**Background**

Patrol and survey teams watch long stretches of open country from places without a runway. Multicopters stay up too briefly for the work, and crewed aircraft are rarely free. The teams need an electric fixed-wing reconnaissance UAV that a small crew can carry in a van, launch from the catapult they already own, and recover in a field.

**Goals**

- Stay up for 7 hours and cover 500 km on one charge; reach 110 km/h in level flight.
- Carry up to 2.5 kg of steerable camera payload. The standard payload holds a colour and a thermal camera.
- Let the cameras see the horizon ahead, straight down and both sides, and turn at 100°/s or more.
- Let the crew change the battery in the field with the wings on.
- Come apart so that no piece is longer than 2.2 m.

**Constraints**

- Span at most 4 m. Take-off mass at most 17 kg.
- Flight loads up to 4 g.
- The catapult's fork grips two round pins of 10 mm. It lies in necks 7.5 mm in diameter and 5 mm wide, 169 mm apart between centres. It accelerates the aircraft at up to 7 g.
- Recovery needs no runway, net or ground equipment. The aircraft touches down at no more than 6.5 m/s, with no more than 15 g on battery and cameras.
- Air from −20 to +45 °C.
- People near the aircraft must be able to isolate the motor from outside, and to see that it is isolated.
- 200 aircraft a year.

Materials, processes and suppliers are open.

# The design

**What seven hours asks of the airframe**

500 km in 7 h means cruising at 71 km/h. The 4 m span gives 1.46 m² of wing, which at 20 kg cruises at a lift coefficient of 392 / (1.225 × 19.8² × 1.46) = 0.56, well short of the stall.

Energy sets the mass. I estimate 300 W in cruise at 17 kg, so 7 h asks for 2.1 kWh. Twenty-four pouch cells, two in parallel and twelve in series, hold 12 × 3.7 V × 48 Ah = 2.13 kWh and weigh 24 × 0.295 = 7.1 kg. Round cells at 250 Wh/kg would weigh 8.5 kg. With about 5 kg of wings the aircraft comes to about 19.6 kg, over the limit. I therefore size the structure for 20 kg.

**The cameras take the nose**

A propeller in front would sweep through the forward view, and a turret under the belly would meet the ground first. The turret becomes the nose and the motor goes to the end of a 70 mm tail boom. A V-tail needs two panels and two servos, against three surfaces on a conventional tail. The high wing leaves the belly free for landing gear of another kind.

The 450 mm propeller has a pitch of 12 inches: 7,000 rpm × 0.305 m = 128 km/h, above the 110 asked. The motor gives 1.6 N m rated and 2.5 N m peak; 2.5 × 733 rad/s = 1.8 kW.

**Down without a runway**

A belly landing at the stall, about 13 m/s, brings 1,690 J and slides the camera windows through stubble. A 7 m² parachute with a drag coefficient of 1.3 brings 20 kg down at 5.9 m/s, which is 350 J. An air cushion, blown up under the belly, takes that over about 150 mm: 5.9² / (2 × 0.15) = 116 m/s², or 13 g with gravity added. That is the mean; in air at 45 °C it is 14 g, at 6.2 m/s, and the peak lies higher.

The canopy lies in the fuselage behind the battery. A servo frees its hatch, a spring throws the hatch back and a sprung pilot chute pulls the canopy out. The risers hold at stations 425 and 632, either side of the centre of gravity at 456. The propeller blades fold aft when the motor is braked.

**A wing of thin sheet**

Laid-up laminate would be lighter and stiffer, but every skin would occupy a mould while it cures. I form the shells from polycarbonate: 0.6 mm on the wings and 1.1 mm on the fuselage. It repeats well at 200 aircraft a year, bears knocks and lets radio through.

Thin polycarbonate buckles early. Across the 200 mm between the spars it would give way below 0.1 MPa. Foam webs, 2 mm thick and about 20 mm apart, raise that to 3.8 × 2,300 × (0.6/23)² = 6 MPa on a panel 23 mm wide. Sun and 4 g together may ask as much, so there is no margin there. The webs must stand closer, at a spacing worked out for the sun's heat and 1.5 times the 4 g load together.

At 4 g each wing lifts 392 N, centred 0.85 m outboard of its root: 333 N m. The main joiner is a carbon tube, 34.8 mm outside and 31 inside, and sees 333,000 / 1,532 = 217 MPa. Beyond it, aluminium channels carry 145 MPa in the inner spar and 135 in the outer. Their upper flanges may buckle sooner: with a free edge the outer one, 19 by 1 mm, gives way near 0.4 × 69,000 / 19² = 76 MPa. What web and skin add has to be worked out, or the sheet made thicker. The 5 by 32 mm splice at the kink sees 155,000 / 853 = 182 MPa, against a yield of about 276. It is the hardest-worked metal in the wing. Aircraft must survive 1.5 times their flight load, here 273 MPa, and 6061 breaks at about 310; a splice 4 mm thick would see 1.5 × 155,000 / 683 = 340 MPa and break.

The spars are cut on the laser and bent; ribs and main frames are laser-cut plywood. Small shapes that follow the skin are sintered nylon, since 200 sets do not justify moulds.

**Catapult thrust**

At 7 g the aircraft asks 1,370 N, half at each neck. The pin stands out 37.5 mm from its bracket to the middle of the neck: 687 × 37.5 / 98 = 263 MPa. Aluminium 7075-T6 bears about 500; 6061 would be close to its yield. The brackets lie behind a 6 mm plywood frame, so the launch presses them against it, but the fork pulls outboard of them and prises at their screws, whose load is still to be calculated.

The cells push back with 7.1 × 69 = 490 N. They are banded between end plates with a foam pad, which presses them with an estimated 650 N.

**Battery and balance**

The cells stand in a row along the flight, so the case is 270 mm long and, with the handle's webbing behind it, ends 2.7 mm ahead of the main joiner. It lifts straight out after four lid screws, two plugs and two straps.

The aircraft balances with 2.5 kg on its nose. The standard turret weighs about 1.4 kg, so eight steel weights, 0.77 kg in all, lie behind it. Two foam blocks move in front of the pack or behind it for fine trim. With 2.5 kg fitted both go in front; the pack then reaches under the joiner, so the blocks come out first and the pack is slid forward before it is lifted. The static margin is an estimated 6 to 9 % of the chord, and the aircraft should not fly with its balance behind station 465.

**Turning cameras and surfaces**

Gears would put backlash into the picture, so both turret axes have frameless motors on the shaft: 0.25 N m for roll and 0.1 N m for tilt. The two cameras weigh 165 g; even 25 mm off the axis they ask only 0.04 N m at 1 g. Hard stops keep the cables in the hollow shafts from winding up.

An aileron at 110 km/h and full throw needs about 0.3 × 572 Pa × 0.053 m² × 0.066 m = 0.6 N m. The arm and horn turn that into 0.47 N m at the servo, which peaks at 1.1 but is rated at 0.4, so it cannot hold full throw for long; the autopilot must limit it at speed. Only the middle hinge holds a surface endwise; the outer lugs have 1.3 mm of room each side for shrinkage in the cold.

**Power and wiring**

The power board has four separate stages, for surfaces, recovery, autopilot, and turret with radio, so a fault on one rail leaves the others running. A backup pack stands by for autopilot and recovery. A black plug in an orange socket on the starboard side carries the motor's supply; with it out, the motor is dead. Cables run through slots in the frames and part at a connector in each wing root.

**Assembly and service**

Frames, floor and cushion bay are set up in the port half, and the starboard half closes on them. Each wing slides on two joiners and is held by one M4 bolt, reached from the battery bay. Each tail panel comes off after two screws. The turret leaves as a unit after eight, once its two leads are unplugged.

**Check against the brief**

- 7 h: missed. At 19.6 kg I estimate 320 W and 6.6 h. At 17 kg it would be 2,130 / 300 = 7.1 h, with the cells run flat and the 300 W only estimated; a flight must show it.
- 500 km: missed, an estimated 415 km, since the 6.6 h hold only at about 63 km/h. At 17 kg and the same glide ratio it would be 415 × 19.6 / 17 = 478 km, still short, so drag must fall too; the power at 17 kg and 71 km/h has to be worked out.
- 110 km/h: to be tested.
- 2.5 kg payload: there is room and trim for it; balance to be tested by weighing.
- View: met in direction; the turret tilts from 20° above the horizon to 115° below it and rolls 150° each way. The picture falls short: the belly pane's edge crosses the colour camera's view from about 62 to 85° down, and its glass hides the last 18° of tilt from the thermal camera. Both stay open: the belly pane must be redrawn, or the buyer asked.
- 100°/s: to be tested.
- Battery change with the wings on: met.
- Longest piece 2.2 m: met, a wing of 1.93 m.
- Span 4 m: met, 3,995 mm.
- 17 kg: missed, about 19.6 kg with the standard turret and 19.9 with 2.5 kg of payload in place of turret and weights. Losing 2.9 kg takes laminate wings and fuselage, of glass round the aerials, with their moulds; a weight list must show whether that suffices. Does the buyer want it, with about 478 km unless drag falls, or accept 20 kg, 6.6 h and 415 km?
- 4 g: missed, since the widest skin panels have no margin for 1.5 times the load, and the spars' upper flanges are not shown to bear it. Once both are put right it is to be tested, first there and at the splice.
- Catapult: the pins fit the fork; 7 g is to be tested.
- Recovery: no ground equipment needed; touchdown at 5.9 m/s, or 6.2 at 45 °C, by calculation, to be tested. The 15 g limit is not shown to hold: the peaks in the cushion and at the canopy's opening must be worked out.
- −20 to +45 °C: to be tested, first at the power board's converters. Cold cells give less, so the flight time at −20 °C needs its own sum.
- Motor isolation: met.
- 200 a year: the processes suit it; not costed.

**Not yet in the model that follows**

- Closer webs, and spar flanges proved or thickened: they hold up its release.
- Lighter wings and fuselage, and less drag: release waits for the buyer's answer.
- A redrawn belly pane, unless the buyer accepts the view as it is.

design.py (build123d, millimetres) builds the pieces and their assembly, and ends with product, the parts list, where each made piece names the folder of its shop programs. Part 1 of 6:

FILE: design.py
"""Electric reconnaissance aeroplane: high wing, V-tail, pusher propeller, camera turret for a nose.

x runs forward from station 0, which lies just ahead of the turret's tilt axis, y to port, z up from the fuselage's axis.
"""
from math import asin, atan2, ceil, cos, degrees, radians, sin, sqrt, tan

from build123d import *


ADD, CUT, KEEP = Mode.ADD, Mode.SUBTRACT, Mode.INTERSECT
HOVER = 84.4  # the fuselage's axis above the lowest fin of the heat sink; the aircraft has no undercarriage
BOND = 0.12  # bond line
PLY, HEAVY_PLY = 3, 6
PILOT, BIG_PILOT = 1.7, 2.3  # for tapping screws 2.2 and 2.9
CUTTER_R = 4.2  # inside corners of routed openings
PITCH = {2: 0.4, 2.5: 0.45, 3: 0.5, 4: 0.7, 8: 1.25}  # metric coarse
CLINCH_D = 4.2  # for clinch standoffs M3
INSERT_D, INSERT_L = 4, 4  # heat-set inserts M3

WALL = 1.1
SEAM = 0.08  # half the bond line between the two halves
DRAFT = 1.5  # where back and belly run flat into the seam
HULL = [  # station, half width, belly, back, fullness of the back, fullness of the belly
    (-93, 66.5, 66.5, 66.5, 2, 2), (-101, 67.8, 67.8, 67.8, 2, 2), (-109, 69.1, 69.1, 69.1, 2, 2),
    (-150, 76, 73, 79, 2.15, 2.35), (-210, 83.5, 76, 88, 2.3, 2.8), (-300, 89.5, 79, 91, 2.4, 3.5),
    (-380, 91, 80, 89, 2.45, 4), (-600, 91, 80, 78, 2.65, 4), (-780, 91, 80, 78, 2.65, 4),
    (-870, 86, 79.5, 75, 2.45, 3.7), (-950, 73, 74, 66, 2.3, 3.1), (-1030, 57, 64, 52, 2.15, 2.4),
    (-1100, 46, 52, 43, 2, 2.1), (-1176, 39, 40, 38.5, 2, 2), (-1205, 37, 37, 37, 2, 2),
    (-1270, 35, 35, 35, 2, 2), (-1455, 35, 35, 35, 2, 2)]
NOSE_X, BOOM_X = HULL[0][0], HULL[-1][0]
TAPE_W, TAPE_T, TAPE_BED = 25, 0.25, 0.06  # glass tape backs the seams of fuselage and wing
NOTCH, NOTCH_R = (-750, -174), 8  # the opening in the back for the wing saddle and the battery lid
SILL_X, SILL_Z = -330, 50  # ahead of the wing it is cut deeper, to let the battery through
SIDE_HATCH, SIDE_HATCH_R = ((-893, -800), (-29, 60)), 8  # x and z, on the starboard side
PORT_X, PORT_Y = -528, 35  # the recess in the belly: the cushion blower's intake, and the finger hold of the cushion's door
DOOR_X, DOOR_Y, DOOR_GAP = (-555, -655), 54, 0.4  # the flush door behind it
SINK_SLOT, SINK_Y = (-964, -913), 27
BELLY_R, BELLY_OFF = 16, 9.2  # the ends of the belly openings are struck from outside the skin
LAUNCH_X, LAUNCH_Z, LAUNCH_D, LAUNCH_SPAN = -378, -65, 10, 180
LAUNCH_SLOT, LAUNCH_SILL = LAUNCH_D + 0.6, 66.6  # the opening ends square, that far from the seam
BRACKET_Y, BRACKET = 35, (25, 24, 17)
BRACKET_HOLES, BRACKET_THREAD = (-7, 7), 7.5
FRAME_X = (-186, -356, -500, -672, -786)  # front faces of the plywood frames
FRAME_T = (PLY, HEAVY_PLY, HEAVY_PLY, HEAVY_PLY, PLY)
RING_X, RING_L = (-992, -1140), 8  # frames of the tail cone
BEARERS = ((-256, 28), (-440, 40))  # station and half pitch of the belly screws
FLOOR_X, FLOOR_Y, FLOOR_Z, FLOOR_T = (FRAME_X[2] + 0.1, FRAME_X[0]), 52, -55, 1.2
BAY_Y, TRAY_Z = 63.5, -36  # half the room for the battery; the level of the parachute liner and the avionics tray
LOOM_Y, LOOM_Z, LOOM_SLOT, NOSE_LOOM_Y = 74.5, 20.5, (21, 7), 68.5  # cable slots in the frames
TENON, MORTISE = (63.5, 72), 8.6  # where the rear wing frame passes through the saddle ribs
COAMING_X, COAMING_Z, COAMING_T = (-348, -166), (38, 53), 2
SEAT_X, SEAT_Y, SEAT_Z = (-302, -222), 77, (-28, 0)  # for the backup battery, to starboard
RADIO, RADIO_SEAT, RADIO_TOE = (80, 54, 12), (-261, 79, -3), 3.6  # the radio lies on a heat sink in the port side
RADIO_HOLES, RADIO_GRIP = (56, 47), 8
COOLER_L, COOLER_T, COOLER_RAIL, COOLER_SLOT, COOLER_R = 72, 2, 4.5, (80, 40), 8
COOLER_FINS, COOLER_FIN_T, COOLER_H = 5, 1.5, 15  # 0.012 m2 in the slipstream take 10 W away at 17 K
STRINGER_X, STRINGER_L, STRINGER_Z = -564, 366, (0, -26)
HAT_W, HAT_H, HAT_CROWN, HAT_T, HAT_RIVET = 22, 7, 8, 0.8, 7.5
STRINGER_RIVETS = [56 * k for k in range(-3, 4)]
CLIP_X, CLIP_Z = (-134, -211, -310, -916, -1046, -1120), 8
RIVET_D, RIVET_GRIP = 2.5, 2.1
ARMING_X, ARMING_Z, ARMING_D = -945, -19, 12
MASTER_X, MASTER_Z, MASTER_D = -845, 30, 12  # the key switch on the port side
POWER_LAMP_X, POWER_LAMP_Z, POWER_LAMP_D, POWER_LAMP_HOLE = -323, 43.5, 11, 3  # the red lamp ahead of the starboard wing root
SINK_X, SINK_Z, SINK_PITCH = -941, -58, 7
SINK_L, SINK_W, SINK_T, SINK_REAR, SINK_MITRE = 60, 70, 2.5, -28, 15
FIN_COUNT, FIN_STEP, FIN_T, FIN_H = 7, 8, 2, 24
SINK_HOLES = [(x, y) for x in (-18, 20) for y in (-31, 31)]

# ---- Wing
WING_X, WING_Z, ROOT_Y, KINK_Y = -335, 60, 78, 655
CHORD, TIP_CHORD, SWEEP_BACK, PANEL, DIHEDRAL, RAKE = 407, 265, 100, 1346, 2.4, 3.4
SKIN, LAND, BLEND = 0.6, 6, 3  # drawn down from sheet of 0.75; the trailing edge is two skins, bonded on a flat land
EDGE = 2 * SKIN + BOND
FOIL_NOSE, FOIL_CROWN, FOIL_FLAT, CREST = 0.035, 0.235, 0.25, 0.281  # the section, in chords
ROOT_GAP, FIN_PLATE = 0.2, 2
SPAR_FLANGE, SPAR_AFT = 20, 12.6
SPAR_T, SPAR_R = (1.5, 1), (4, 2.5)  # inner and outer
REAR_SPAR, REAR_FLANGE, REAR_T, REAR_R = 74, 9, 0.6, 1  # ahead of the trailing edge
SPLICE_L, SPLICE_H, SPLICE_T, SPLICE_Z = 100, 32, 5, 26
LEAD_S = 770  # where the servo lead crosses the spar
GROMMET_HOLE, GROMMET_BORE, GROMMET_D, GROMMET_LIP = 10, 7, 14, 2  # an open rubber grommet guards the leads there
INNER_RIBS, OUTER_RIBS = (230, 372), (115, 415, 890, 1240)
WEBS = ((-146, 378, 310), (-169, 0, 820), (-189, 0, 1270), (-208.5, 0, 1320), (-228, 0, 1320), (-248, 0, 1320), (-267.5, 0, 1320),
        (-287, 0, 1040), (-307, 0, 400), (-354, 0, 400), (-378, 0, 400))  # x, the y at which it starts if not at the root, and how far into the outer panel it runs
WEB_T, WEB_LAP, WEB_ARCH = 2, 8, ((645, 860), 17)  # they are halved into the ribs, and arch over the two bays
WEB_WINDOW = ((735, 795), (10, 27))  # for the leads
STRIP_L, STRIP_H, STRIP_Y = 112, {1: 3.9, -1: 4.7}, (168, 289)  # strips prop the upper and the lower skin on the main socket
NOSE_WEBS_AT, NOSE_WEB_Y = (0.085, 0.145, 0.205), 140  # in chords
NOSE_HOLES_AT = ((0.052, 0.027), (0.175, 0.04), (0.115, 0.04))  # in chords: place and size of the holes for the hoses, the cables and lightness
TAPE_ENDS, RIB_NOSE = (0.12, 0.3), 11  # the tape laps both skins behind the leading edge
JOINERS = ((-145.6, 24, 35, 37, 375), (-297, 12.5, 12, 14, 233))  # x, z, sized bore, socket, socket's end
SOCKET_WALL, SOCKET_LEAD, JOINER_PLAY = 1, 0.6, 0.1  # the holes in saddle and hangers are that much over the sockets' bore
JOINER_FIT, JOINER_BORES, JOINER_LEAD = 0.2, (31, 10), (1.2, 0.5)  # the joiners are ground that much under it, and chamfered
CRADLE_L, CRADLE_R = 24, 22
SADDLE_T, DECK_T, DECK_RIBS = 12, 1.4, (-352, -378)
PLUG_X, PLUG_Z, PLUG = -68, 21, (26, 13)  # root connector
COLLAR_W, COLLAR_T, PLUG_LEAD = 2, 4, 10  # the socket floats in a rubber collar; its leads go down a slot in the rib
COLLAR_SQUEEZE = 0.8  # the wing bolt draws the root rib this far into the collar
WING_BOLT, WING_BOLT_HOLE = (-98, 24), 4.5  # x and z; from the battery bay through hanger and saddle rib, into a locking nut in the root rib
ROOT_NUT, TRAY_NUT = (4, 5.5, 5, 14, 1), (3, 4, 2.8, 10, 0.8)  # tee nuts: thread, barrel and its length, flange and its thickness
TIP_FIN = ((-55, 0), (-55, 31), (-165, 117), (-215, 112), (-221, 102), (-236, 0))
TIP_FIN_SCREWS, TIP_FIN_HOLES = ((-81, 21), (-195, 10)), ((-193, 75), (-195, 54), (-200, 35))
PROBE_Y, PROBE_Z, PROBE_D, PROBE_X = 290, 19.5, 4, (-6, 45)
STATIC_X, PROBE_TAIL, TAIL_PITCH, HOSE_D = 33, (1.5, 5), 2.5, 2.4  # four static holes; a tail each for total and static pressure
PROBE_HOLE = 6  # both hoses are drawn out through it and pushed on, before the base is bonded in
SENSOR_X, SENSOR = -38, (14, 24, 14)  # the airspeed sensor lies in the port root rib
LAMP_X, LAMP_S = -204, 1218

FLAP_SKIN = 0.5
AILERON_S, AILERON_SPAN, AILERON_CHORD, AILERON_R, AILERON_WEDGE = 824, 804, 60, 8, 12.8
AILERON_GAP, AILERON_ROD, AILERON_BLOCK, AILERON_THROW = 5, 2, 30, 20
RUDDER_S, RUDDER_CHORD, RUDDER_R, RUDDER_GAP = 84, 33, 3, 3.5
RUDDER_ROD, RUDDER_BLOCK, RUDDER_THROW, RUDDER_HORN = 1.5, 20, 25, 177
LUG_W, LUG_FORK, LUG_SLOT, HINGE_PLAY = 2, 2.4, 9, 0.05  # only the horn in its fork holds a surface endwise; the slots let it grow and shrink
AILERON_BORE, RUDDER_BORE, LUG_STOCK = 2.07, 1.6, 0.02  # the lugs are sintered small, then reamed or drilled to these
AILERON_GUIDE, RUDDER_GUIDE = (4, 2.5, 4), (2.5, 1.8, 2.5)  # tubes lead the rods from block to block: outside, inside, depth of their seats
BLOCK_PLAY, GUIDE_PLAY, ROD_POINT = 0.1, 0.2, 0.25  # the blocks are drilled that much over the rod; its chamfer, in diameters
HORN_T, HORN_DROP, HORN_FOOT = 2, 8, 23
AILERON_TAB, RUDDER_TAB = (22, 6, 6, 3.2), (16, 2.8, 4.5, 2)  # inside the flap: length, height behind and ahead, radius of the eye on the hinge rod
COVER, COVER_T, COVER_RIM, COVER_Y = (54, 58), 1.5, 4, -17  # pitch of the screws; the middle, from the horn
AERIAL_COVER, AERIAL_AT = (54, 84), (92, -115)
BLISTER, BLISTER_H, BLISTER_ROOM = (46, 46), 2.5, (40, 38)  # on the covers under the tail
WING_LINK, TAIL_LINK = 90, 81  # from the hinge to the middle of the servo cover
SERVO, SERVO_X, SERVO_ARM, SERVO_LUGS, SERVO_LUG_Y, SERVO_LUG_T = (30, 32, 10), 7.5, 13, (-26.5, 11.5), -19, 2
BALL_W, SOCKET_L, LINK_D = 4, 14, 3

# ---- Tail
TAIL_X, TAIL_CHORD, TAIL_ANGLE, TAIL_ROOT, TAIL_TIP, TAIL_CAP = -1171, 210, 30, 40, 474, 12
TAIL_SLOPE = 4.1
TAIL_ARCS, TAIL_FLAT = ((3.5, 90, 45), (16, 45, 15), (140, 15, -TAIL_SLOPE)), 0.7  # radius, slopes
TAIL_RIBS, TAIL_SPAR = (140, 250, 360), (-172, -166)
TAIL_WEBS, TAIL_ARCH = (-33, -60, -84, -108, -131, -149), 4.3  # foam webs, and what is left of them over the servo; the skin bears 4.5 MPa between them
TAIL_ROD_X, TAIL_ROD_D, TAIL_ROD_S = -48, 10, (12, 364)
TAIL_PIN_X, TAIL_PIN_D, TAIL_PIN_S = -149, 4, (21, 51)
TAIL_LEAD_X, TAIL_LEAD_D, TAIL_LUG, TAIL_SCREW_ANGLE = -95, 7, 2.5, 30

# ---- Recovery, battery and avionics
LID_X, BRIDGE_X, LEDGE_X = (-472, NOTCH[1]), (-514, -472.4), -462.5
LID_FRONT_SCREW, LID_REAR_SCREW = (-180, 70), (-467, 45)  # station and angle on the back; station and y on the deck
HANGER_T, HANGER_Y, HANGER_Z, HANGER_BOLTS = 1.5, 75.5, (33, 53), ((71.5, 38), (71.5, 48))  # thickness; reach and height of its flanges
EYE_X, EYE_R, EYE_D, EYE_RISE, RISER_D = -425, 8, 5, 4, 2.5
HATCH_PIN_X, HATCH_PIN_Z, HATCH_PIN_D, KNUCKLE, KNUCKLE_Y = -664, 83.5, 3, 4, (9.2, 45)
HATCH_OPEN, HATCH_REST_X = 172, -730  # it lies flat on the back, out of the parachute's way
HATCH_GAP = 0.8  # to each saddle rib, so that it stays free when it is hot or damp
BOLT_X, BOLT_Z, BOLT_TURN = FRAME_X[2] - FRAME_T[2] - SERVO_LUG_T / 2, 95, 70  # the latch servo's arm
SPRING_WIRE, SPRING_R, SPRING_COILS, SPRING_PITCH, SPRING_LEGS = 1, 3.2, 14, 1.1, ((22, -16), (13, 266.5))
SPRING_PRELOAD = 200  # degrees, with the hatch shut
LINER_X, LINER, LINER_T, LINER_HOLES = -568, (108, 124, 106), 1, (-54, 54)
CANOPY_H, CANOPY_PLAY, DROGUE_D, DROGUE_H, HATCH_RIB_Y, RISER_Y = 113, 1.5, 80, 10, 20, 61
BLOWER, BLOWER_Z, NOZZLE_D, NOZZLE_L, NOZZLE_BEAD = (40, 40, 15), -58, 13, 13, (14.4, 2.5)
WELL_X, WELL_Y, WELL_R, WELL_T, WELL_RIM = (-661, -548.3), 50, 14, 1.2, 61  # the inside of the cushion's bay
CUSHION, DOOR_MAGNET, MAGNETS, MAGNET_Z = (99, 97, 35), (4, 2), [(x, y) for x in (-551, -659) for y in (-49, 49)], -72.5
CUSHION_X, NECK_D, NECK_ROOM, NECK_CLAMP = WELL_X[1] - 1, 16, (14, 26), (2, 6, 0.8)  # the pack's front; the clamp's place on the neck, its width and thickness
ANCHOR_X, ANCHOR, ANCHOR_T, ANCHOR_BOSS, ANCHOR_SUNK = -592, (52, 56), 3, 4, 2  # a frame in the cushion's back is screwed to the roof: pitch of the screws
CUSHION_FULL = (560, 320, 200)  # it is cut to unroll forward: full, it lies under the belly from station 180 to 740, with its middle under the centre of gravity
CELL, CELLS, CELL_STEP = (10, 120, 110), 24, 10.05  # two in parallel, twelve in series, stacked along the flight
CASE_X, CASE_L, CASE_W, CASE_H, CASE_SEAM, CASE_T, CASE_R, CASE_END = -189.4, 270, 123, 111.7, 100, 1, 1.5, 2.5
TUNNEL_W, TUNNEL_H, MONITOR_SIZE = 100, 119, (CASE_L, 62, 3.5)  # the monitor lies on both end plates, between the two rows of links; the ridge slides under the main joiner
PAD, PAD_T, PAD_R = (114, 106), 30, 3
PRESSER, PRESSER_T, SWELL = (119.6, 108), 1.2, 0.04  # the pressure plate's lips stop on the rear end plate when the stack has swollen so much
TIE_W, TIE_T, TIE_Z, TIE_Y, TAB_Y = 12, 0.3, (28, 84), 60.1, 42  # two bands of glass filament tape tie the end plates together
INSULATOR_T = 0.5  # a sheet at each end of the stack keeps the pouches off the metal
TRIM, TRIM_GAP = (19, 120, 104), 0.1
STRAP_X, STRAP_W, STRAP_T, HANDLE_X, HANDLE_W, HANDLE_H = (-240, -412), 20, 1, (-68, -196), 25, 13
BATTERY_PLUG, BATTERY_PLUG_X, BATTERY_PLUG_Y = (20, 14, 14), -107, 23
TRAY_X, TRAY_L, TRAY_W, TRAY_HOLES = -643, 246, 116, ((-7, -54), (-7, 54))
TRAY_HALF, TRAY_FLANGE, TRAY_HEAD, TRAY_EAR, TRAY_EAR_Z, TRAY_EAR_HOLE = 50, 10, 18, 63, (12, 24), 57.5  # an ear on each flange is screwed to the avionics frame
MOUNTS, MOUNT_H = [(x, y) for x in (-48, -118) for y in (-36, 36)], 15
POWER_X, POWER_BOARD, POWER_HOLES, STANDOFF_H = -194, (104, 96), [(x, y) for x in (-47, 47) for y in (-43, 43)], 8
POWER_PLUGS = {"battery": (-44, 30), "turret": (27, 36), "radio": (36, 36), "servos": (44, 16), "recovery": (44, -5),
               "switch": (36, -26), "backup": (46, -29), "autopilot": (26, -30)}  # their first pins
BOARD_T = 1.6

# ---- Turret. Turned outlines are (diameter, length along the axis, chamfer)
BALL_X, BALL_R, SHELL_T, SHELL_END, BAND, DRUM_R, LOOK = -10, 69, 1.5, -80, 26.5, 61.5, 50
PANE_X, PANE_Y, PANE_Z, PANE_T = (-74, 3), 26, -63.5, 1.5
WINDOW_ANGLE, WINDOW_Y, WINDOW_T = 32.5, 24, 1
ROLL, TILT = (-150, 150), (-70, 65)
ROLL_STOP_R, TILT_STOP_R = 35, 45  # hard stops beyond both ranges keep the cables from winding up
SHELL_SCREWS = (-42, 55)
RING_OUT, RING_IN = ((130.6, 0.2, 0.3), (135.7, 16, 0.3)), ((126, 0.2, 0.7), (126, 14), (120, 14), (120, 16, 0.3))
HOUSING_OUT = ((125.9, 0, 0.5), (125.9, 14, 0.5), (60, 14), (60, 43, 0.5))
HOUSING_IN = ((116, 0, 0.5), (116, 11.5), (39, 11.5, 0.3), (39, 13), (42.03, 13), (42.03, 20, 0.4), (48, 20), (48, 27, 0.2), (50.04, 27), (50.04, 43, 0.5))
SEAL_GROOVE = (123.6, 9.8, 12)  # for O-ring 123 x 1.5
ACCESS_D = 6.5  # plugged holes in the housing's web reach the arm screws: the drum then comes off with its arms, and its lid with the port arm
WEIGHT_R, WEIGHT_ANGLE, WEIGHT_T, WEIGHT_LAYERS, WEIGHT_PCD = (42.5, 59), 85, 5, 4, 101  # trim weights behind the web
CAP_U, CAP_PCD, CAP_THREAD = 133.5, 55, 6
CAP_OUT = ((50, 0, 0.4), (50, 2.5), (60, 2.5, 0.3), (60, 5.5, 0.3), (38, 5.5), (38, 9.5, 0.5))
CAP_IN = ((32.03, 0, 0.4), (32.03, 7.5), (29.5, 7.5), (29.5, 9.5, 0.3))
SHAFT_U, SHAFT_PCD = 86, 41
SHAFT_OUT = ((19.95, 0, 0.5), (19.95, 4), (48, 4, 0.3), (48, 8, 0.3), (33, 8), (33, 20, 0.2), (29.97, 20), (29.97, 28, 0.4), (28.4, 28), (28.4, 32, 0.2), (25.97, 32),
             (25.97, 44, 0.4), (23, 44), (23, 48, 0.2), (19.98, 48), (19.98, 60.5, 0.6), (16.96, 60.5), (16.96, 63.5, 0.3))
SHAFT_IN, SHAFT_RELIEF, SHAFT_THREAD = ((12, 0, 0.8), (12, 63.5, 0.8)), (18.5, 53, 55), (55, 60.5)  # M20 x 1
SHAFT_WIRES = {"tilt": (2.2, -1.5, 3), "encoder": (0, 2.5, 2.5), "drum": (-2.2, -1.5, 3.5)}  # y, z, diameter
MAGNET = (24, 17, 0, 3)  # of both encoders
ROLL_BEARINGS_U, ROLL_STACK_U, ROLL_STANDOFF = (106, 134), 120, 12
PLATE_T, ARM_Y, ARM_T, ARM_H, ARM_SCREWS, ARM_TENON, ARM_THREAD = 6, 31, 6, 44, (-16, 16), 14, 8
PLATE_RIM = 9
CUP_OUT = ((29.95, 0, 0.4), (29.95, 6), (56, 6, 0.3), (56, 9, 0.3), (44, 9), (44, 25, 0.4))
CUP_IN, CUP_PCD = ((24, 0, 0.2), (24, 1), (26.03, 1), (26.03, 7, 0.4), (38, 7), (38, 12, 0.2), (40.04, 12), (40.04, 25, 0.4)), 50
PIVOT_Y, PIVOT_PCD = 23.5, 27
PIVOT_OUT = ((13.9, 0, 0.4), (13.9, 3), (34, 3, 0.3), (34, 5, 0.3), (19.5, 5), (19.5, 8.5, 0.2), (16.98, 8.5), (16.98, 29.5, 0.4))
PIVOT_IN = ((10, 0, 0.6), (10, 29.5, 0.6))
TILT_BEARING_Y, TILT_STACK_Y, SPACER = 32, 43, (19, 0.9, 4)
TILT_MAGNET_Y, MAGNET_SPACER_L = 38.5, 1.5  # a ring on the bearing's inner race sets the magnet's gap to its reader
DRUM_WALL, DRUM_SIDE, DRUM_BOSS_Y, DRUM_SCREWS = 1.5, 2, 21.5, (90, 180, 270)
CAMERA_X, CAMERA_Y, CAMERA_Z, CAMERA_FRAME_T = -12, 5, (-15, 19), 1.5  # the thermal camera lies in front; the belly pane hides from it only the last 18 degrees of tilt
CAMERA_HOLES, CAMERA_FOOT = (-9, 9), ((-28, -22), (-28, 22))
DRIVER_D, DRIVER_HOLE, ENCODER_D, ENCODER_HOLE = 96, 14, 39.8, 18.5
DRIVER_PLUGS, ENCODER_PLUG = {"loom": (4, 38), "video": (11, 17), "roll": (-2.5, 23.5), "tilt": (-21, -6), "encoder": (33, -17), "drum": (3.25, -17)}, (-14.5, 0)

# ---- Propulsion
MOUNT_X, MOUNT_SCREWS_X, MOUNT_ROUND = -1425, -1434, 8
MOTOR_FACE, BELL = -18, (-9, 37)  # the motor stands on the firewall with its bell aft, so that its leads pass nothing that turns
MOTOR_SHAFT, MOTOR_FOOT, MOTOR_PCD, VENT_PCD, VENT_D, VENT_COUNT, VENT_START = 8, 8, 30, 46, 11, 8, 22.5
BOOM_RING_OUT, BOOM_RING_IN, BOOM_HEAD_D = ((67.55, 2, 0.3), (67.55, 30, 0.3)), ((65.2, 2, 0.3), (65.2, 30, 0.5)), 6.2  # the screws' heads bear on it, clear of the skin
MOUNT_OUT = ((62, MOTOR_FACE - 3, 0.5), (62, 2), (65.1, 2, 0.5), (65.1, 15, 0.3))
MOUNT_IN = ((14, MOTOR_FACE - 3, 0.3), (14, MOTOR_FACE), (59, MOTOR_FACE), (59, 15, 0.3))
COWL_OUT = ((58.8, 12), (58.8, 15.1), (64.8, 15.1), (64.8, 30.2), (70, 30.2), (70, 41, -MOUNT_ROUND))  # a negative chamfer is a radius
COWL_IN = ((56.8, 12), (56.8, 16.3), (62.6, 16.3), (62.6, 35.5), (53, 39.8), (53, 41))  # open behind, for the cooling air
FOLD_PIN = 4  # the plain shoulder of a shoulder screw
YOKE_Z, YOKE, FOLD_X, FOLD_Z, BLADE_ROOT, BLADE_ROOT_W = 46, (58, 16, 14), 22, 8, 5.9, 8
SPINNER_OUT, SPINNER_THREAD, SPINNER_BAR = ((18, 0, 0.4), (18, 8), (8, 24, -3)), 11, 20
PROP_ANGLE = 12
BLADE = ((20, 14, 7, 62), (35, 22, 5.5, 44), (60, 34, 4.5, 32), (95, 40, 3.6, 24), (135, 36, 2.8, 19), (170, 27, 2, 16), (195, 16, 1.4, 14), (203, 8, 1, 14))  # from the pin: chord, thickness, pitch


# ---------------------------------------------------------------- geometry shared by the pieces
def facing(origin, normal):
    """A place whose z looks along normal and whose x looks forward."""
    z = Vector(normal).normalized()
    x = Vector(1, 0, 0) if abs(z.X) < 0.9 else Vector(0, 1, 0)
    return Plane(origin, x - z * x.dot(z), z).location


def opposite(at, symmetric="y"):
    """The place on the other side of the aircraft, for a piece that is symmetric along that axis of its own."""
    plane = Plane(at)
    there = Plane(*[(v.X, -v.Y, v.Z) for v in (plane.origin, plane.x_dir, plane.z_dir)]).location
    return there * {"x": Rot(0, 0, 180), "y": Location(), "z": Rot(180, 0, 0)}[symmetric]


def pair(*places, symmetric="y"):
    return [*places, *[opposite(at, symmetric) for at in places]]


def bolt_circle(d, count, start=45, z=0):
    return [Rot(0, 0, start + 360 * k / count) * Pos(d / 2, 0, z) for k in range(count)]


def corners(size):
    return [(x * size[0] / 2, y * size[1] / 2) for x in (-1, 1) for y in (-1, 1)]


def slab(xs, ys, zs, mode=ADD):
    with Locations((sum(xs) / 2, sum(ys) / 2, sum(zs) / 2)):
        Box(abs(xs[1] - xs[0]), abs(ys[1] - ys[0]), abs(zs[1] - zs[0]), mode=mode)


def pegs(places, d, low, high, mode=ADD):
    with Locations(*[at * Pos(0, 0, (low + high) / 2) for at in places]):
        Cylinder(d / 2, high - low, mode=mode)


def holes(places, d, depth, over=1):
    pegs(places, d, -depth, over, CUT)


def tap_drill(d, thread):
    """Diameter and depth of the hole under a blind thread."""
    return d - PITCH[d], round(thread + 2.5 * PITCH[d], 1)


def tap_holes(places, d, thread):
    holes(places, d, thread)
    holes(places, *tap_drill(d, thread))


def spanwise(sketch, y0, y1, mode=ADD):
    """Extrudes a side view (x, z) from y0 to y1."""
    extrude(Plane.XZ.offset(-y0) * sketch, y1 - y0, dir=(0, 1, 0), mode=mode)


def lengthwise(sketch, x0, x1, mode=ADD):
    """Extrudes a front view (y, z) from x0 to x1."""
    extrude(Plane.YZ.offset(x0) * sketch, x1 - x0, dir=(1, 0, 0), mode=mode)


def panel(us, vs, radius=0):
    with BuildSketch() as sketch:
        with Locations((sum(us) / 2, sum(vs) / 2)):
            Rectangle(us[1] - us[0], vs[1] - vs[0])
        if radius:
            fillet(sketch.vertices(), radius)
    return sketch.sketch


def outline(*points):
    if sum(a[0] * b[1] - a[1] * b[0] for a, b in zip(points, points[1:] + points[:1])) < 0:
        points = points[::-1]
    return Face(Wire.make_polygon(points))


def upright(edges):
    face = Face(Wire(edges))
    return face if face.normal_at().Z > 0 else -face


def bent(points, radius, thickness):
    """The section of a sheet whose outside runs through points, anticlockwise, with that inner bend radius."""
    ways = [(Vector(b) - Vector(a)).normalized() for a, b in zip(points, points[1:])]
    left = [Vector(-w.Y, w.X) for w in ways]
    inside = [Vector(p) + (a + b) * (thickness / (1 + a.dot(b))) for p, a, b in zip(points, left[:1] + left, left + left[-1:])]
    with BuildSketch() as sketch:
        with BuildLine():
            FilletPolyline(*points, radius=radius + thickness)
            FilletPolyline(*inside, radius=radius)
            Line(points[0], inside[0])
            Line(points[-1], inside[-1])
        make_face()
    return sketch.sketch


def turned(outside, inside=None, grooves=()):
    """The half section (radius, z) of a turned piece."""
    inside = inside or ((0, outside[0][1]), (0, outside[-1][1]))
    rows = (*outside, *inside[::-1])
    with BuildSketch(Plane.XZ) as sketch:
        add(outline(*[(row[0] / 2, row[1]) for row in rows]))
        for d, z, size in (row for row in rows if len(row) == 3):
            corner = sketch.vertices().sort_by_distance((d / 2, z))[0]
            chamfer(corner, size) if size > 0 else fillet(corner, -size)
        for d, z0, z1 in grooves:
            add(panel((d / 2, d), (z0, z1)), mode=CUT)
    return sketch.sketch


def hull_row(x):
    """The row of HULL at a station, on curves that never overshoot."""
    k = max(0, min(sum(row[0] >= x for row in HULL) - 1, len(HULL) - 2))
    step = HULL[k + 1][0] - HULL[k][0]
    t, row = (x - HULL[k][0]) / step, []
    for i in range(1, 6):
        p, q, r = ((HULL[j + 1][i] - HULL[j][i]) / (HULL[j + 1][0] - HULL[j][0]) for j in (max(k - 1, 0), k, min(k + 1, len(HULL) - 2)))
        a, b = (2 * u * v / (u + v) * step if u * v > 0 else 0 for u, v in ((p, q), (q, r)))
        row.append((1 + 2 * t) * (1 - t) ** 2 * HULL[k][i] + t * (1 - t) ** 2 * a + t * t * (3 - 2 * t) * HULL[k + 1][i] + t * t * (t - 1) * b)
    return row


def hull_point(x, angle):
    """On the port side: angle -90 is the keel, 0 the widest line, 90 the spine."""
    half, belly, back, n_back, n_belly = hull_row(x)
    high, n = (back, n_back) if angle >= 0 else (belly, n_belly)
    c, s = abs(cos(radians(angle))), sin(radians(angle))
    k = (c ** n + abs(s) ** n) ** (-1 / n)
    return Vector(x, half * c * k, (high - tan(radians(DRAFT)) * min(n - 2, 1) * half * c * k) * s * k)


def hull_normal(x, angle):
    around = hull_point(x, min(angle + 0.1, 90)) - hull_point(x, max(angle - 0.1, -90))
    normal = around.cross(hull_point(x + 0.5, angle) - hull_point(x - 0.5, angle))
    return Vector(normal.X, normal.Y * (abs(angle) < 90), normal.Z).normalized()


def hull_angle(x, z=None, y=None):
    """Where the side is z high, or the belly y wide."""
    low, high = -90, (90 if y is None else 0)
    for _ in range(24):
        point = hull_point(x, (low + high) / 2)
        low, high = ((low + high) / 2, high) if (point.Z < z if y is None else point.Y < y) else (low, (low + high) / 2)
    return low


def on_hull(x, angle, lift=0.05):
    return facing(hull_point(x, angle) + hull_normal(x, angle) * lift, hull_normal(x, angle))


def hull_curve(x, inset, side=1, rim=0):
    points = []
    for k in range(25):
        point, normal = hull_point(x, 7.5 * k - 90), hull_normal(x, 7.5 * k - 90)
        point -= Vector(0, normal.Y, normal.Z) * (inset / (1 - normal.X ** 2))
        points.append(Vector(x, side * (rim if k in (0, 24) else point.Y), point.Z))
    return Edge.make_spline(points, parameters=list(range(25)))


def hull_stations(front, rear):
    """Sections crowd toward the nose, where the shape changes fastest."""
    count = max(3, ceil((front - rear) / 17))
    spread = lambda f: f * (0.2 + 1.8 * f - f * f) if front > NOSE_X - 10 else f
    return [front + (rear - front) * spread(k / count) for k in range(count + 1)]


def hull(xs, inset=0):
    """A length of the fuselage as a solid, that far inside its outer face."""
    return Solid.make_loft([Wire([hull_curve(x, inset), hull_curve(x, inset, -1).reversed()]) for x in hull_stations(max(xs), min(xs))])


def seam_band(xs, ways, play=0):
    """What lies outside the seam tape's inner face, along the spine (1) or the keel (-1)."""
    with BuildPart() as band:
        for way in ways:
            slab(xs, (-TAPE_W / 2 - 2 * play, TAPE_W / 2 + 2 * play), (way * 10, way * 120))
        add(hull((xs[0] - 15, xs[1] + 5), WALL + TAPE_BED + TAPE_T + play), mode=CUT)
    return band.part


def tape_room(x, *ways):
    return seam_band((x - 10, x + 10), ways, BOND)


def back_opening(play=0):
    """Side view of the opening in the back."""
    with BuildSketch() as sketch:
        for rear, floor in ((NOTCH[0], WING_Z), (SILL_X, SILL_Z)):
            add(panel((rear + play, NOTCH[1] - play), (floor - BOND + play, 130), NOTCH_R))
    return sketch.sketch


def belly_cut(xs, play=0):
    """Side view of an opening in the belly."""
    centres = [on_hull(x, -90, BELLY_OFF).position for x in xs]
    with BuildSketch() as sketch:
        SlotArc(Edge.make_line(*[(c.X, c.Z) for c in centres]), 2 * (BELLY_R - play))
    return sketch.sketch


def foil_top(chord, t, inset=0):
    way = Vector(-2 * t, FOIL_CROWN - 2 * FOIL_NOSE * t - 3 * FOIL_CROWN * t * t).normalized()
    return Vector(-chord * t * t, EDGE + chord * (1 - t * t) * (FOIL_NOSE + FOIL_CROWN * t)) + Vector(-way.Y, way.X) * inset


def foil_chin(chord, t, inset=0):
    high = EDGE - BOND + chord * FOIL_NOSE
    way = Vector(-2 * FOIL_FLAT * chord * t, -3 * high * (1 - t) ** 2).normalized()
    return Vector(-FOIL_FLAT * chord * t * t, high * (1 - t) ** 3) + Vector(way.Y, -way.X) * inset


def foil_curve(point, chord, inset, end=1):
    steps = [end * k / 12 for k in range(13)]
    return Edge.make_spline([point(chord, t, inset) for t in steps], parameters=steps)


def foil_height(chord, aft, inset=0):
    """The height of the upper face, that far behind the leading edge."""
    shift = foil_top(chord, sqrt(aft / chord), inset).X + aft
    return foil_top(chord, sqrt((aft + shift) / chord), inset).Y


def closed(first, *rest):
    """Edges and points, joined by straight lines into a loop."""
    edges, at = [first], first @ 1
    for item in (*rest, first @ 0):
        start = item @ 0 if isinstance(item, Edge) else Vector(item)
        if (start - at).length > 1e-6:
            edges.append(Edge.make_line(at, start))
        edges += [item] * isinstance(item, Edge)
        at = item @ 1 if isinstance(item, Edge) else start
    return edges


def foil(chord, inset):
    top = foil_curve(foil_top, chord, inset, 0.98)
    return upright(closed(top, ((top @ 1).X, inset), foil_curve(foil_chin, chord, inset).reversed()))


def deck(inset=0, floor=0):
    """The wing's upper face carried across the fuselage, seen from the side."""
    top = foil_curve(foil_top, CHORD, inset, 0.985)
    return upright(closed(top, ((top @ 1).X, floor), (-inset, floor)))


def station(s):
    """Leading edge and chord, that far along the outer panel."""
    return -SWEEP_BACK * s / PANEL, CHORD + (TIP_CHORD - CHORD) * s / PANEL


def spar_x(s):
    return station(s)[0] - CREST * station(s)[1] - SPAR_AFT


def spar_top(s):
    return foil_height(station(s)[1], CREST * station(s)[1], SKIN) - 0.16


def rear_top(s):
    """The height at which the rear spar's sloping flange would meet its web."""
    chord = station(s)[1]
    return foil_height(chord, chord - REAR_SPAR - REAR_FLANGE / 2, SKIN + 0.18) - REAR_FLANGE / 2 * tan(radians(REAR_SLOPE))


def tail_section(inset=0, aft=TAIL_CHORD):
    at, edges = Vector(-inset, 0), []
    for radius, start, end in TAIL_ARCS:
        spots = [at + Vector(sin(radians(a)) - sin(radians(start)), cos(radians(a)) - cos(radians(start))) * (radius - inset) for a in (start, (start + end) / 2, end)]
        edges.append(spots)
        at = spots[2] + Vector(-cos(radians(end)), sin(radians(end))) * TAIL_FLAT
    high = at.Y - (aft + at.X) * tan(radians(TAIL_SLOPE))
    under = lambda p: Vector(p.X, -p.Y)
    nose = Edge.make_three_point_arc(under(edges[0][2]), edges[0][0], edges[0][2])
    return upright(closed(nose, *[Edge.make_three_point_arc(*e) for e in edges[1:]], (-aft, high), (-aft, -high),
                          *[Edge.make_three_point_arc(*map(under, e[::-1])) for e in edges[:0:-1]]))


def flap_lines(flap, aft, inset):
    radius, _, low, high = flap
    return [way * ((radius - inset) / cos(radians(a)) - aft * tan(radians(a))) for way, a in ((-1, low), (1, high))]


def flap_section(flap, inset=0, aft=None, blunt=0):
    """A round nose about the hinge line and two flats to the trailing edge."""
    radius, aft = flap[0] - inset, aft or flap[1]
    low, high = radians(flap[2]), radians(flap[3])
    ends = [(-radius * sin(a) - 2.5 * blunt * cos(a), way * (radius * cos(a) - 2.5 * blunt * sin(a))) for way, a in ((-1, low), (1, high))]
    nose = Edge.make_three_point_arc(ends[0], (radius - blunt, 0), ends[1])
    return upright(closed(nose, *[(-aft, z) for z in flap_lines(flap, aft, inset)[::-1]]))


# ---------------------------------------------------------------- places
BODY = Pos(0, 0, HOVER)
LINING = WALL + BOND
SADDLE_Y = ROOT_Y - SADDLE_T
SADDLE = Pos(WING_X, 0, WING_Z)
WING = BODY * SADDLE
OUTER = Pos(0, KINK_Y, 0) * Rot(DIHEDRAL, 0, 0)  # in the wing
SPAR_SWEEP = degrees(atan2(spar_x(0) - spar_x(PANEL), PANEL))
HINGE_SWEEP = degrees(atan2(CHORD - TIP_CHORD - SWEEP_BACK, PANEL))
REAR_SLOPE = 11.8
SPAR_FOOT, SPAR_START = SKIN + BOND, ROOT_Y + ROOT_GAP + HEAVY_PLY + BOND
SPAR_S, REAR_S = (3, 1330), (2, 1324)
TIP = OUTER * Pos(-SWEEP_BACK, PANEL - FIN_PLATE, 0) * Rot(0, 0, RAKE)
TRAILING = OUTER * Pos(-CHORD, 0, 0) * Rot(0, 0, -HINGE_SWEEP)
AILERON = TRAILING * Pos(AILERON_CHORD, AILERON_S, AILERON_R)
AILERON_FOOT = AILERON * Pos(0, 0, -AILERON_R)
AILERON_FLAP = (AILERON_R, AILERON_CHORD + LAND, 0, AILERON_WEDGE)
AILERON_HINGES = [k * (AILERON_SPAN - AILERON_BLOCK) / 2 for k in (0, -1, 1)]
AILERON_CUT = ((-AILERON_CHORD - 60, AILERON_GAP), (-AILERON_SPAN / 2 - 1, AILERON_SPAN / 2 + 1))
SERVO_BAY, AERIAL_BAY = AILERON_FOOT * Pos(WING_LINK, COVER_Y), AILERON_FOOT * Pos(*AERIAL_AT)
WING_BOLT_AT = Pos(WING_BOLT[0], 0, WING_BOLT[1])
PROBE = Pos(0, PROBE_Y, PROBE_Z) * Rot(0, 90, 0)
LAMP = OUTER * Pos(LAMP_X, LAMP_S, 0) * Rot(180, 0, 0)
TAIL = Pos(TAIL_X, 0, 0) * Rot(TAIL_ANGLE, 0, 0)  # in the body
RUDDER = Pos(RUDDER_CHORD - TAIL_CHORD, 0, 0)  # in the tail
RUDDER_FLAP = (RUDDER_R, RUDDER_CHORD, TAIL_SLOPE, TAIL_SLOPE)
RUDDER_FOOT = RUDDER * Pos(0, RUDDER_HORN, 0) * Rot(0, TAIL_SLOPE, 0) * Pos(0, 0, -RUDDER_R)
TAIL_END = TAIL_TIP - TAIL_CAP
RUDDER_HINGES = (RUDDER_S + RUDDER_BLOCK / 2, RUDDER_HORN, TAIL_END - RUDDER_BLOCK / 2)
TAIL_BAY = RUDDER_FOOT * Pos(TAIL_LINK, -COVER_Y)
ALONG_Y, AFT = Rot(-90, 0, 0), Rot(0, -90, 0)  # z to port; z aft
SINK = Pos(SINK_X, 0, SINK_Z) * Rot(0, -SINK_PITCH, 0)
BALL, DRUM = BODY * Pos(BALL_X, 0, 0), Pos(BALL_X, 0, 0) * Rot(0, LOOK, 0)
HUB = Pos(MOUNT_X, 0, 0) * AFT * Rot(0, 0, -90 - PROP_ANGLE)
BOLT = Pos(BOLT_X, 0, BOLT_Z) * Plane((0, 0, 0), (0, 1, 0), (1, 0, 0)).location
HATCH = Pos(HATCH_PIN_X, 0, HATCH_PIN_Z)
CASE, TRAY = Pos(CASE_X, 0, FLOOR_Z), Pos(TRAY_X, 0, TRAY_Z)
HANGER_FACE = SADDLE_Y - BOND - HANGER_T
COOLER = facing(RADIO_SEAT, (sin(radians(RADIO_TOE)), cos(radians(RADIO_TOE)), 0))  # its z looks outward
COOLER_WINDOW = [(middle - size / 2, middle + size / 2) for middle, size in zip(RADIO_SEAT[::2], COOLER_SLOT)]
TRAY_EARS = [Pos(0, way * TRAY_EAR_HOLE, TRAY_Z + sum(TRAY_EAR_Z) / 2) * Rot(0, 90, 0) for way in (-1, 1)]  # on the avionics frame's front face
BELLY_OPENINGS = {"cushion port": ((PORT_X, DOOR_X[0]), PORT_Y), "cushion door": (DOOR_X, DOOR_Y), "heat sink opening": (SINK_SLOT, SINK_Y)}


def stringer_place(z):
    """The hat's flanges lie on a chord of the skin; its z looks outward."""
    x = STRINGER_X + STRINGER_L / 2
    a, b = (on_hull(x, hull_angle(x, z + way * HAT_W / 2), -LINING).position for way in (-1, 1))
    return facing((STRINGER_X, (a.Y + b.Y) / 2, (a.Z + b.Z) / 2), (0, b.Z - a.Z, a.Y - b.Y))


STRINGERS = [stringer_place(z) for z in STRINGER_Z]
HAT_RIVETS = [Pos(x, -HAT_RIVET, RIVET_GRIP - HAT_T) for x in STRINGER_RIVETS]
CLIPS = [on_hull(x, hull_angle(x, CLIP_Z)) for x in CLIP_X]
RIVETS = [*[STRINGERS[0] * at for at in HAT_RIVETS], *CLIPS]
NOSE_SCREWS = [on_hull(NOSE_X - 5.5, 45 * k - 67.5) for k in range(4)]
BOOM_SCREWS = [on_hull(MOUNT_SCREWS_X, 45 * k - 90) for k in range(5)]
ALL_BOOM_SCREWS = BOOM_SCREWS + [opposite(at) for at in BOOM_SCREWS[1:-1]]
BELLY_SCREWS = [on_hull(x, hull_angle(x, y=y)) for x, y in BEARERS]
TAIL_SCREWS = [on_hull(TAIL_X + x, TAIL_ANGLE + TAIL_SCREW_ANGLE, TAIL_LUG + 0.15) for x in (TAIL_ROD_X, TAIL_PIN_X)]
TAIL_INSERTS = [at * Pos(0, 0, -TAIL_LUG - LINING - 0.3) for at in TAIL_SCREWS]
TAIL_SOCKETS = [(TAIL * Pos(x, TAIL_ROOT, 0) * ALONG_Y, d) for x, d in ((TAIL_ROD_X, TAIL_ROD_D), (TAIL_PIN_X, TAIL_PIN_D), (TAIL_LEAD_X, TAIL_LEAD_D))]
ARMING = opposite(on_hull(ARMING_X, hull_angle(ARMING_X, ARMING_Z), 0.1))
MASTER = on_hull(MASTER_X, hull_angle(MASTER_X, MASTER_Z), 0.1)
POWER_LAMP = opposite(on_hull(POWER_LAMP_X, hull_angle(POWER_LAMP_X, POWER_LAMP_Z)))
SIDE_SCREWS = [opposite(on_hull(x + way * 6, hull_angle(x + way * 6, z + up * 5))) for x, way in zip(SIDE_HATCH[0], (1, -1)) for z, up in zip(SIDE_HATCH[1], (1, -1))]
SHELL_PLACES = [Rot(a, 0, 0) * Pos(SHELL_END + PLATE_T / 2, BALL_R, 0) * ALONG_Y for a in SHELL_SCREWS]
WELL_INSERTS = [*[Pos(LINER_X, y, TRAY_Z) for y in LINER_HOLES], *[TRAY * Pos(*p) for p in TRAY_HOLES]]


def on_deck(x, y):
    t = sqrt((WING_X - x) / CHORD)
    point, normal = foil_top(CHORD, t), foil_top(CHORD, t, -1) - foil_top(CHORD, t)
    return facing((point.X, y, point.Y), (normal.X, 0, normal.Y))


def deck_z(x, inset=0):
    return WING_Z + foil_height(CHORD, WING_X - x, inset)


LID_SCREWS = [*pair(on_hull(*LID_FRONT_SCREW)), *pair(SADDLE * on_deck(*LID_REAR_SCREW))]
LID_INSERTS = [at * Pos(0, 0, -DECK_T - 0.15) for at in LID_SCREWS]


def skin_holes(side):
    """Place and diameter of each drilled hole in a fuselage half."""
    rows = [*[(at, RIVET_D + 0.1) for at in RIVETS], *[(at, 3.4) for at in NOSE_SCREWS], *[(at, BOOM_HEAD_D) for at in BOOM_SCREWS], *[(at, 3.2) for at in BELLY_SCREWS],
            *[(at * Pos(0, 0, -TAIL_LUG), 3.2) for at in TAIL_SCREWS], *[(at * Pos(0, 0, hull_row(at.position.X)[0] - TAIL_ROOT), d + 0.5) for at, d in TAIL_SOCKETS]]
    return [*rows, (MASTER, MASTER_D + 0.2)] if side > 0 else [*[(opposite(at), d) for at, d in rows], (ARMING, ARMING_D + 0.2), (POWER_LAMP, POWER_LAMP_HOLE)]


def opening(cover):
    """The hole under a cover with that pitch of screws."""
    return panel(*[(COVER_RIM - v / 2, v / 2 - COVER_RIM) for v in cover], CUTTER_R)


# ---------------------------------------------------------------- fuselage
def make_fuselage_half(side=1):
    bands = [Wire(closed(hull_curve(x, 0, side, SEAM), hull_curve(x, WALL, side, SEAM).reversed())) for x in hull_stations(NOSE_X, BOOM_X)]
    with BuildSketch() as launch:
        SlotCenterPoint((LAUNCH_X, LAUNCH_Z - 10), (LAUNCH_X, LAUNCH_Z), LAUNCH_SLOT)
    with BuildPart() as half:
        add(Solid.make_loft(bands))
        spanwise(back_opening(), -100, 100, CUT)
        for xs, y in BELLY_OPENINGS.values():
            spanwise(belly_cut(xs), -y, y, CUT)
        spanwise(launch.sketch, *sorted((side * LAUNCH_SILL, side * 100)), CUT)
        if side < 0:
            spanwise(panel(*SIDE_HATCH, SIDE_HATCH_R), -100, -30, CUT)
        else:
            spanwise(panel(*COOLER_WINDOW, COOLER_R), 30, 100, CUT)
        drilled = skin_holes(side)
        for d in sorted({d for _, d in drilled}):
            holes([at for at, size in drilled if size == d], d, 4, 2)
    return half.part

BRACKET_SCREWS = [Pos(0, way * BRACKET_Y + y, LAUNCH_Z) * Rot(0, 90, 0) for way in (-1, 1) for y in BRACKET_HOLES]
HANGER_HOLES = pair(*[Pos(0, y, z) * Rot(0, 90, 0) for y, z in HANGER_BOLTS], symmetric="x")  # on a frame's front face
BOLT_SCREWS = [BOLT * Pos(x, SERVO_LUG_Y, -SERVO_LUG_T / 2) * Rot(180, 0, 0) for x in SERVO_LUGS]
BOLT_PILOTS = [Pos(-FRAME_X[2], 0, 0) * at * Pos(0, 0, -SERVO_LUG_T) for at in BOLT_SCREWS]


def make_frame(number):
    """The first two are open above, for the battery; the middle one is closed above, over a wide window"""
    front, thick = FRAME_X[number], FRAME_T[number]
    x = front if number < 2 else front - thick
    sill = FLOOR_Z - FLOOR_T - 0.1
    half, zs, radius = ((FLOOR_Y + 4, (sill, 120), 3), (BAY_Y, (sill, 120), 2), (BAY_Y, (TRAY_Z - 4, 8), 6), (BAY_Y, (TRAY_Z - 0.1, 42), 4), (BAY_Y, (TRAY_Z + TRAY_EAR_Z[1] + 4, 50), 4))[number]
    section = lambda inset: upright([Plane.YZ.offset(x).to_local_coords(hull_curve(x, inset, side)) for side in (1, -1)])
    with BuildSketch() as view:
        add(section(LINING))
        add(panel((-TAPE_W / 2 - 0.25, TAPE_W / 2 + 0.25), (-100, 100)), mode=CUT)
        add(section(LINING + TAPE_BED + TAPE_T))
        if number < 4:
            add(panel((-100, 100), ((WING_Z if number else COAMING_Z[0]) - 0.1, 120)), mode=CUT)
        if number == 2:  # its head carries the saddle bridge, and the latch servo in a notch
            add(panel((0.1 - HANGER_FACE, HANGER_FACE - 0.1), (40, deck_z(x, 5.2))))
            add(panel((SERVO_X - SERVO[0] - 0.3, SERVO_X + 0.3), (BOLT_Z - SERVO[1] - 4.6, 120), 1), mode=CUT)
        if number == 3:
            add(panel((0.1 - SADDLE_Y, SADDLE_Y - 0.1), (40, TENON[1] + 2)))
            add(panel((0.5 - ROOT_Y, ROOT_Y - 0.5), TENON))
        add(panel((-half, half), zs, radius), mode=CUT)
        if number == 4:
            add(panel((-TRAY_HALF - 0.6, TRAY_HALF + 0.6), (TRAY_Z - 0.1, 10), 2), mode=CUT)
        with Locations(*[(way * (LOOM_Y if number else NOSE_LOOM_Y), LOOM_Z) for way in (-1, 1)]):
            SlotOverall(*LOOM_SLOT, rotation=90, mode=CUT)
        if abs(front - STRINGER_X) < STRINGER_L / 2:
            for at, way in ((at, way) for at in STRINGERS for way in (-1, 1)):
                with Locations((way * at.position.Y, at.position.Z)):
                    Rectangle(2 * HAT_H + 3, HAT_W + 2, mode=CUT)
    with BuildPart() as frame:
        lengthwise(view.sketch, -thick, 0)
        if number == 1:
            holes(BRACKET_SCREWS, 3.4, thick + 1)
        if number in (1, 2):
            holes(HANGER_HOLES, 3.1, thick + 1)
        if number == 2:
            holes(BOLT_PILOTS, PILOT, thick + 1)
        if number == 4:
            holes(TRAY_EARS, TRAY_NUT[1] + 0.1, thick + 1)
    return frame.part


def make_cone_frame(number):
    x = RING_X[number]
    here = Pos(-x, 0, 0)
    with BuildPart() as frame:
        slab((-RING_L / 2, RING_L / 2), (-100, 100), (-100, 100))
        add(here * hull((x - 5, x + 5), LINING), mode=KEEP)
        add(here * hull((x - 5, x + 5), LINING + 7), mode=CUT)
        add(here * hull((x - 5, x + 2.5), LINING + 1.5), mode=CUT)
        add(here * tape_room(x, 1, -1), mode=CUT)
    return frame.part


NOSE_END, BOOM_END = NOSE_X - RING_OUT[-1][1] - 0.2, MOUNT_X - BOOM_RING_OUT[0][1] + 0.2
SEAM_TAPES = (((COAMING_X[1] + 0.2, NOSE_END), 1), ((BOOM_END, NOTCH[0] - 0.3), 1),
              ((FRAME_X[2] - FRAME_T[2], NOSE_END), -1), ((SINK_X + 48, FRAME_X[3]), -1), ((BOOM_END, RING_X[0] + RING_L / 2), -1))


def make_seam_tape(number):
    """As it is laid, wet, over the frames in their jig; the halves then close on it."""
    xs, way = SEAM_TAPES[number]
    with BuildPart() as tape:
        add(seam_band(xs, [way]))
        add(hull((xs[0] - 15, xs[1] + 5), WALL + TAPE_BED), mode=KEEP)
    return tape.part


def make_tail_frame(number):
    """Takes the rods of the two tail panels, or their pins, and the inserts for their screws."""
    at, d = TAIL_SOCKETS[number]
    x, long = at.position.X, d + 5
    here = Pos(-x, 0, 0)
    screws = pair(here * TAIL_SCREWS[number])
    with BuildPart() as frame:
        slab((-long / 2, long / 2), (-50, 50), (-50, 50))
        add(here * hull((x - long, x + long), LINING + 2), mode=CUT)
        pegs(pair(here * at), d + 4, -TAIL_ROOT, 0)
        pegs(screws, 2 * INSERT_D, -12, 0)
        slab((-1.5, 1.5), (-50, 50), (-5, 1))
        add(here * hull((x - long, x + long), LINING), mode=KEEP)
        add(here * tape_room(x, 1, -1), mode=CUT)
        holes(pair(here * at), d + 0.2, TAIL_ROOT - (TAIL_ROD_S, TAIL_PIN_S)[number][0] + 1)
        insert_holes(pair(here * TAIL_INSERTS[number]))
    return frame.part


def make_bearer(number):
    x, y = BEARERS[number]
    screws = pair(Pos(-x, 0, -FLOOR_Z) * BELLY_SCREWS[number])
    here = Pos(-x, 0, -FLOOR_Z)
    with BuildPart() as bearer:
        slab((-1, 1), (-FLOOR_Y + 4, FLOOR_Y - 4), (-40, -FLOOR_T - 0.1))
        slab((-5, 5), (-FLOOR_Y + 4, FLOOR_Y - 4), (-3, -FLOOR_T - 0.1))
        with Locations(*[(0, way * y, -22) for way in (-1, 1)]):
            Box(9, 10, 40)
        add(here * hull((x - 10, x + 10), LINING), mode=KEEP)
        add(here * tape_room(x, -1), mode=CUT)
        holes(screws, BIG_PILOT, 11)
    return bearer.part


def make_floor():
    with BuildPart() as floor:
        extrude(panel((FLOOR_X[0] - FLOOR_X[1], 0), (-FLOOR_Y, FLOOR_Y), 4), -FLOOR_T)
        for xs in ((-240, -202), (-345, -268), (-428, -392), (-488, -452)):
            extrude(Pos(-FLOOR_X[1], 0) * panel(xs, (-32, 32), 12), -FLOOR_T, mode=CUT)
        holes([Pos(LAUNCH_X - FLOOR_X[1], way * BRACKET_Y) for way in (-1, 1)], 7, 2)
    return floor.part


def insert_holes(places):
    holes(places, INSERT_D, INSERT_L + 1, 0.5)


def lid_room():
    with BuildPart() as room:
        spanwise(back_opening(), -100, 100)
        add(hull((LID_X[0] - 6, LID_X[1] + 6), DECK_T + 0.1), mode=CUT)
    return room.part


def make_coaming(side=1):
    """Stiffens an edge of the battery lid's opening and locates the lid. It carries the backup battery's seat to starboard, and the frame of the radio's heat sink to port."""
    xs, ys = (COAMING_X[0] - 4, FRAME_X[0] + 4), (0, side * 100)
    posts, foot = (SEAT_X, SEAT_Z[0]) if side < 0 else (COOLER_WINDOW[0], COOLER_WINDOW[1][1] + 4)
    wide = RADIO[1] / 2
    with BuildPart() as coaming:
        slab((COAMING_X[0], FRAME_X[0]), ys, COAMING_Z)
        for x in posts:
            slab((x - 2, x + 2), ys, (foot, COAMING_Z[1]))
        add(hull(xs, LINING + COAMING_T), mode=CUT)
        if side < 0:
            slab(SEAT_X, (-SEAT_Y, -SEAT_Y - 1.2), SEAT_Z)
            for x in SEAT_X:
                slab((x - 0.6, x + 0.6), (-SEAT_Y, -100), SEAT_Z)
        else:
            extrude(COOLER * panel((-COOLER_SLOT[0] / 2 - 3, COOLER_SLOT[0] / 2 + 3), (-wide - 2.5, wide + 2.5), 3), 20)
            extrude(COOLER * panel((-COOLER_L / 2 - 0.2, COOLER_L / 2 + 0.2), (-wide - 0.2, wide + 0.2)), COOLER_RAIL + BOND, mode=CUT)
            extrude(COOLER * Pos(0, 0, COOLER_T) * panel(*[(-v / 2, v / 2) for v in COOLER_SLOT], 3), 20, mode=CUT)
        add(hull(xs, LINING), mode=KEEP)
        add(lid_room(), mode=CUT)
        if side < 0:
            holes([POWER_LAMP], POWER_LAMP_HOLE, 6)
    return coaming.part


RADIO_THREADS = [Pos(*p) * Rot(180, 0, 0) for p in corners(RADIO_HOLES)]


def cooler_outline():
    wide, rail = RADIO[1] / 2, COOLER_SLOT[1] / 2
    fins = [(FIN_STEP * (k - COOLER_FINS // 2) + y * COOLER_FIN_T / 2, z) for k in range(COOLER_FINS) for y, z in ((-1, COOLER_T), (-1, COOLER_H), (1, COOLER_H), (1, COOLER_T))]
    edge = [(rail, COOLER_T), (rail, COOLER_RAIL), (wide, COOLER_RAIL), (wide, 0)]
    return [*[(-y, z) for y, z in edge[::-1]], *fins, *edge]


def make_radio_sink():
    """Sealed into the port coaming, with its fins through the skin; the radio is screwed to its back on thermal paste"""
    with BuildPart() as sink:
        lengthwise(outline(*cooler_outline()), -COOLER_L / 2, COOLER_L / 2)
        holes(RADIO_THREADS, 2.5, COOLER_RAIL + 1)
    return sink.part


def make_coaming_bow():
    """The front of the battery lid is screwed to it."""
    rear, front = FRAME_X[0] + 0.1, COAMING_X[1]
    with BuildPart() as arch:
        slab((rear, rear + 1.5), (-100, 100), (COAMING_Z[0], 120))
        add(hull((rear - 4, rear + 6), 10), mode=CUT)
    with BuildPart() as bow:
        slab((rear, front), (-100, 100), (COAMING_Z[0], 120))
        add(hull((rear - 4, front + 4), LINING + COAMING_T), mode=CUT)
        add(arch.part)
        pegs(LID_INSERTS[:2], INSERT_D + 4, -INSERT_L - 2, 2)
        add(hull((rear - 4, front + 4), LINING), mode=KEEP)
        add(lid_room(), mode=CUT)
        insert_holes(LID_INSERTS[:2])
    return bow.part


def hat_outline():
    crown, brim = HAT_CROWN / 2, HAT_W / 2
    half = [(brim, 0), (brim, -HAT_T), (crown, -HAT_T), (crown, -HAT_H)], [(crown - HAT_T, HAT_T - HAT_H), (crown - HAT_T, 0)]
    turn = lambda points: [(-y, z) for y, z in points[::-1]]
    return [*half[0], *turn(half[0]), *turn(half[1]), *half[1]]


def make_stringer(riveted=True):
    with BuildPart() as stringer:
        lengthwise(outline(*hat_outline()), -STRINGER_L / 2, STRINGER_L / 2)
        if riveted:
            holes(HAT_RIVETS, RIVET_D + 0.1, 3)
    return stringer.part


BRACKET_BAR = Pos(LAUNCH_X - FRAME_X[1] + FRAME_T[1], 0, 0)
BRACKET_THREADS = [Pos(0, y, 0) * Rot(0, 90, 0) for y in BRACKET_HOLES]


def make_launch_bracket():
    long, wide, high = BRACKET
    with BuildPart() as bracket:
        slab((-long, 0), (-wide / 2, wide / 2), (-high / 2, high / 2))
        pegs([BRACKET_BAR * ALONG_Y], LAUNCH_D + 0.1, -wide, wide, CUT)
        holes([BRACKET_BAR * Pos(0, 0, high / 2)], 3, high / 2)
        tap_holes(BRACKET_THREADS, 3, BRACKET_THREAD)
    return bracket.part


LAUNCH_OUT = ((LAUNCH_D, -LAUNCH_SPAN / 2, 0.8), (LAUNCH_D, LAUNCH_SPAN / 2, 0.8))
LAUNCH_NECK = (7.5, LAUNCH_SPAN / 2 - 8, LAUNCH_SPAN / 2 - 3)  # the catapult's fork lies here


def make_launch_bar():
    with BuildPart() as bar:
        revolve(turned(LAUNCH_OUT, grooves=(LAUNCH_NECK, (LAUNCH_NECK[0], -LAUNCH_NECK[2], -LAUNCH_NECK[1]))), Axis.Z)
    return bar.part


def make_side_hatch():
    xs, zs = SIDE_HATCH
    with BuildPart() as hatch:
        spanwise(panel((xs[0] + 0.5, xs[1] - 0.5), (zs[0] + 0.5, zs[1] - 0.5), SIDE_HATCH_R - 0.5), -100, -30)
        add(hull((xs[0] - 5, xs[1] + 5)), mode=KEEP)
        add(hull((xs[0] - 5, xs[1] + 5), LINING - 0.02), mode=CUT)
        holes(SIDE_SCREWS, 2.5, 3)
    return hatch.part
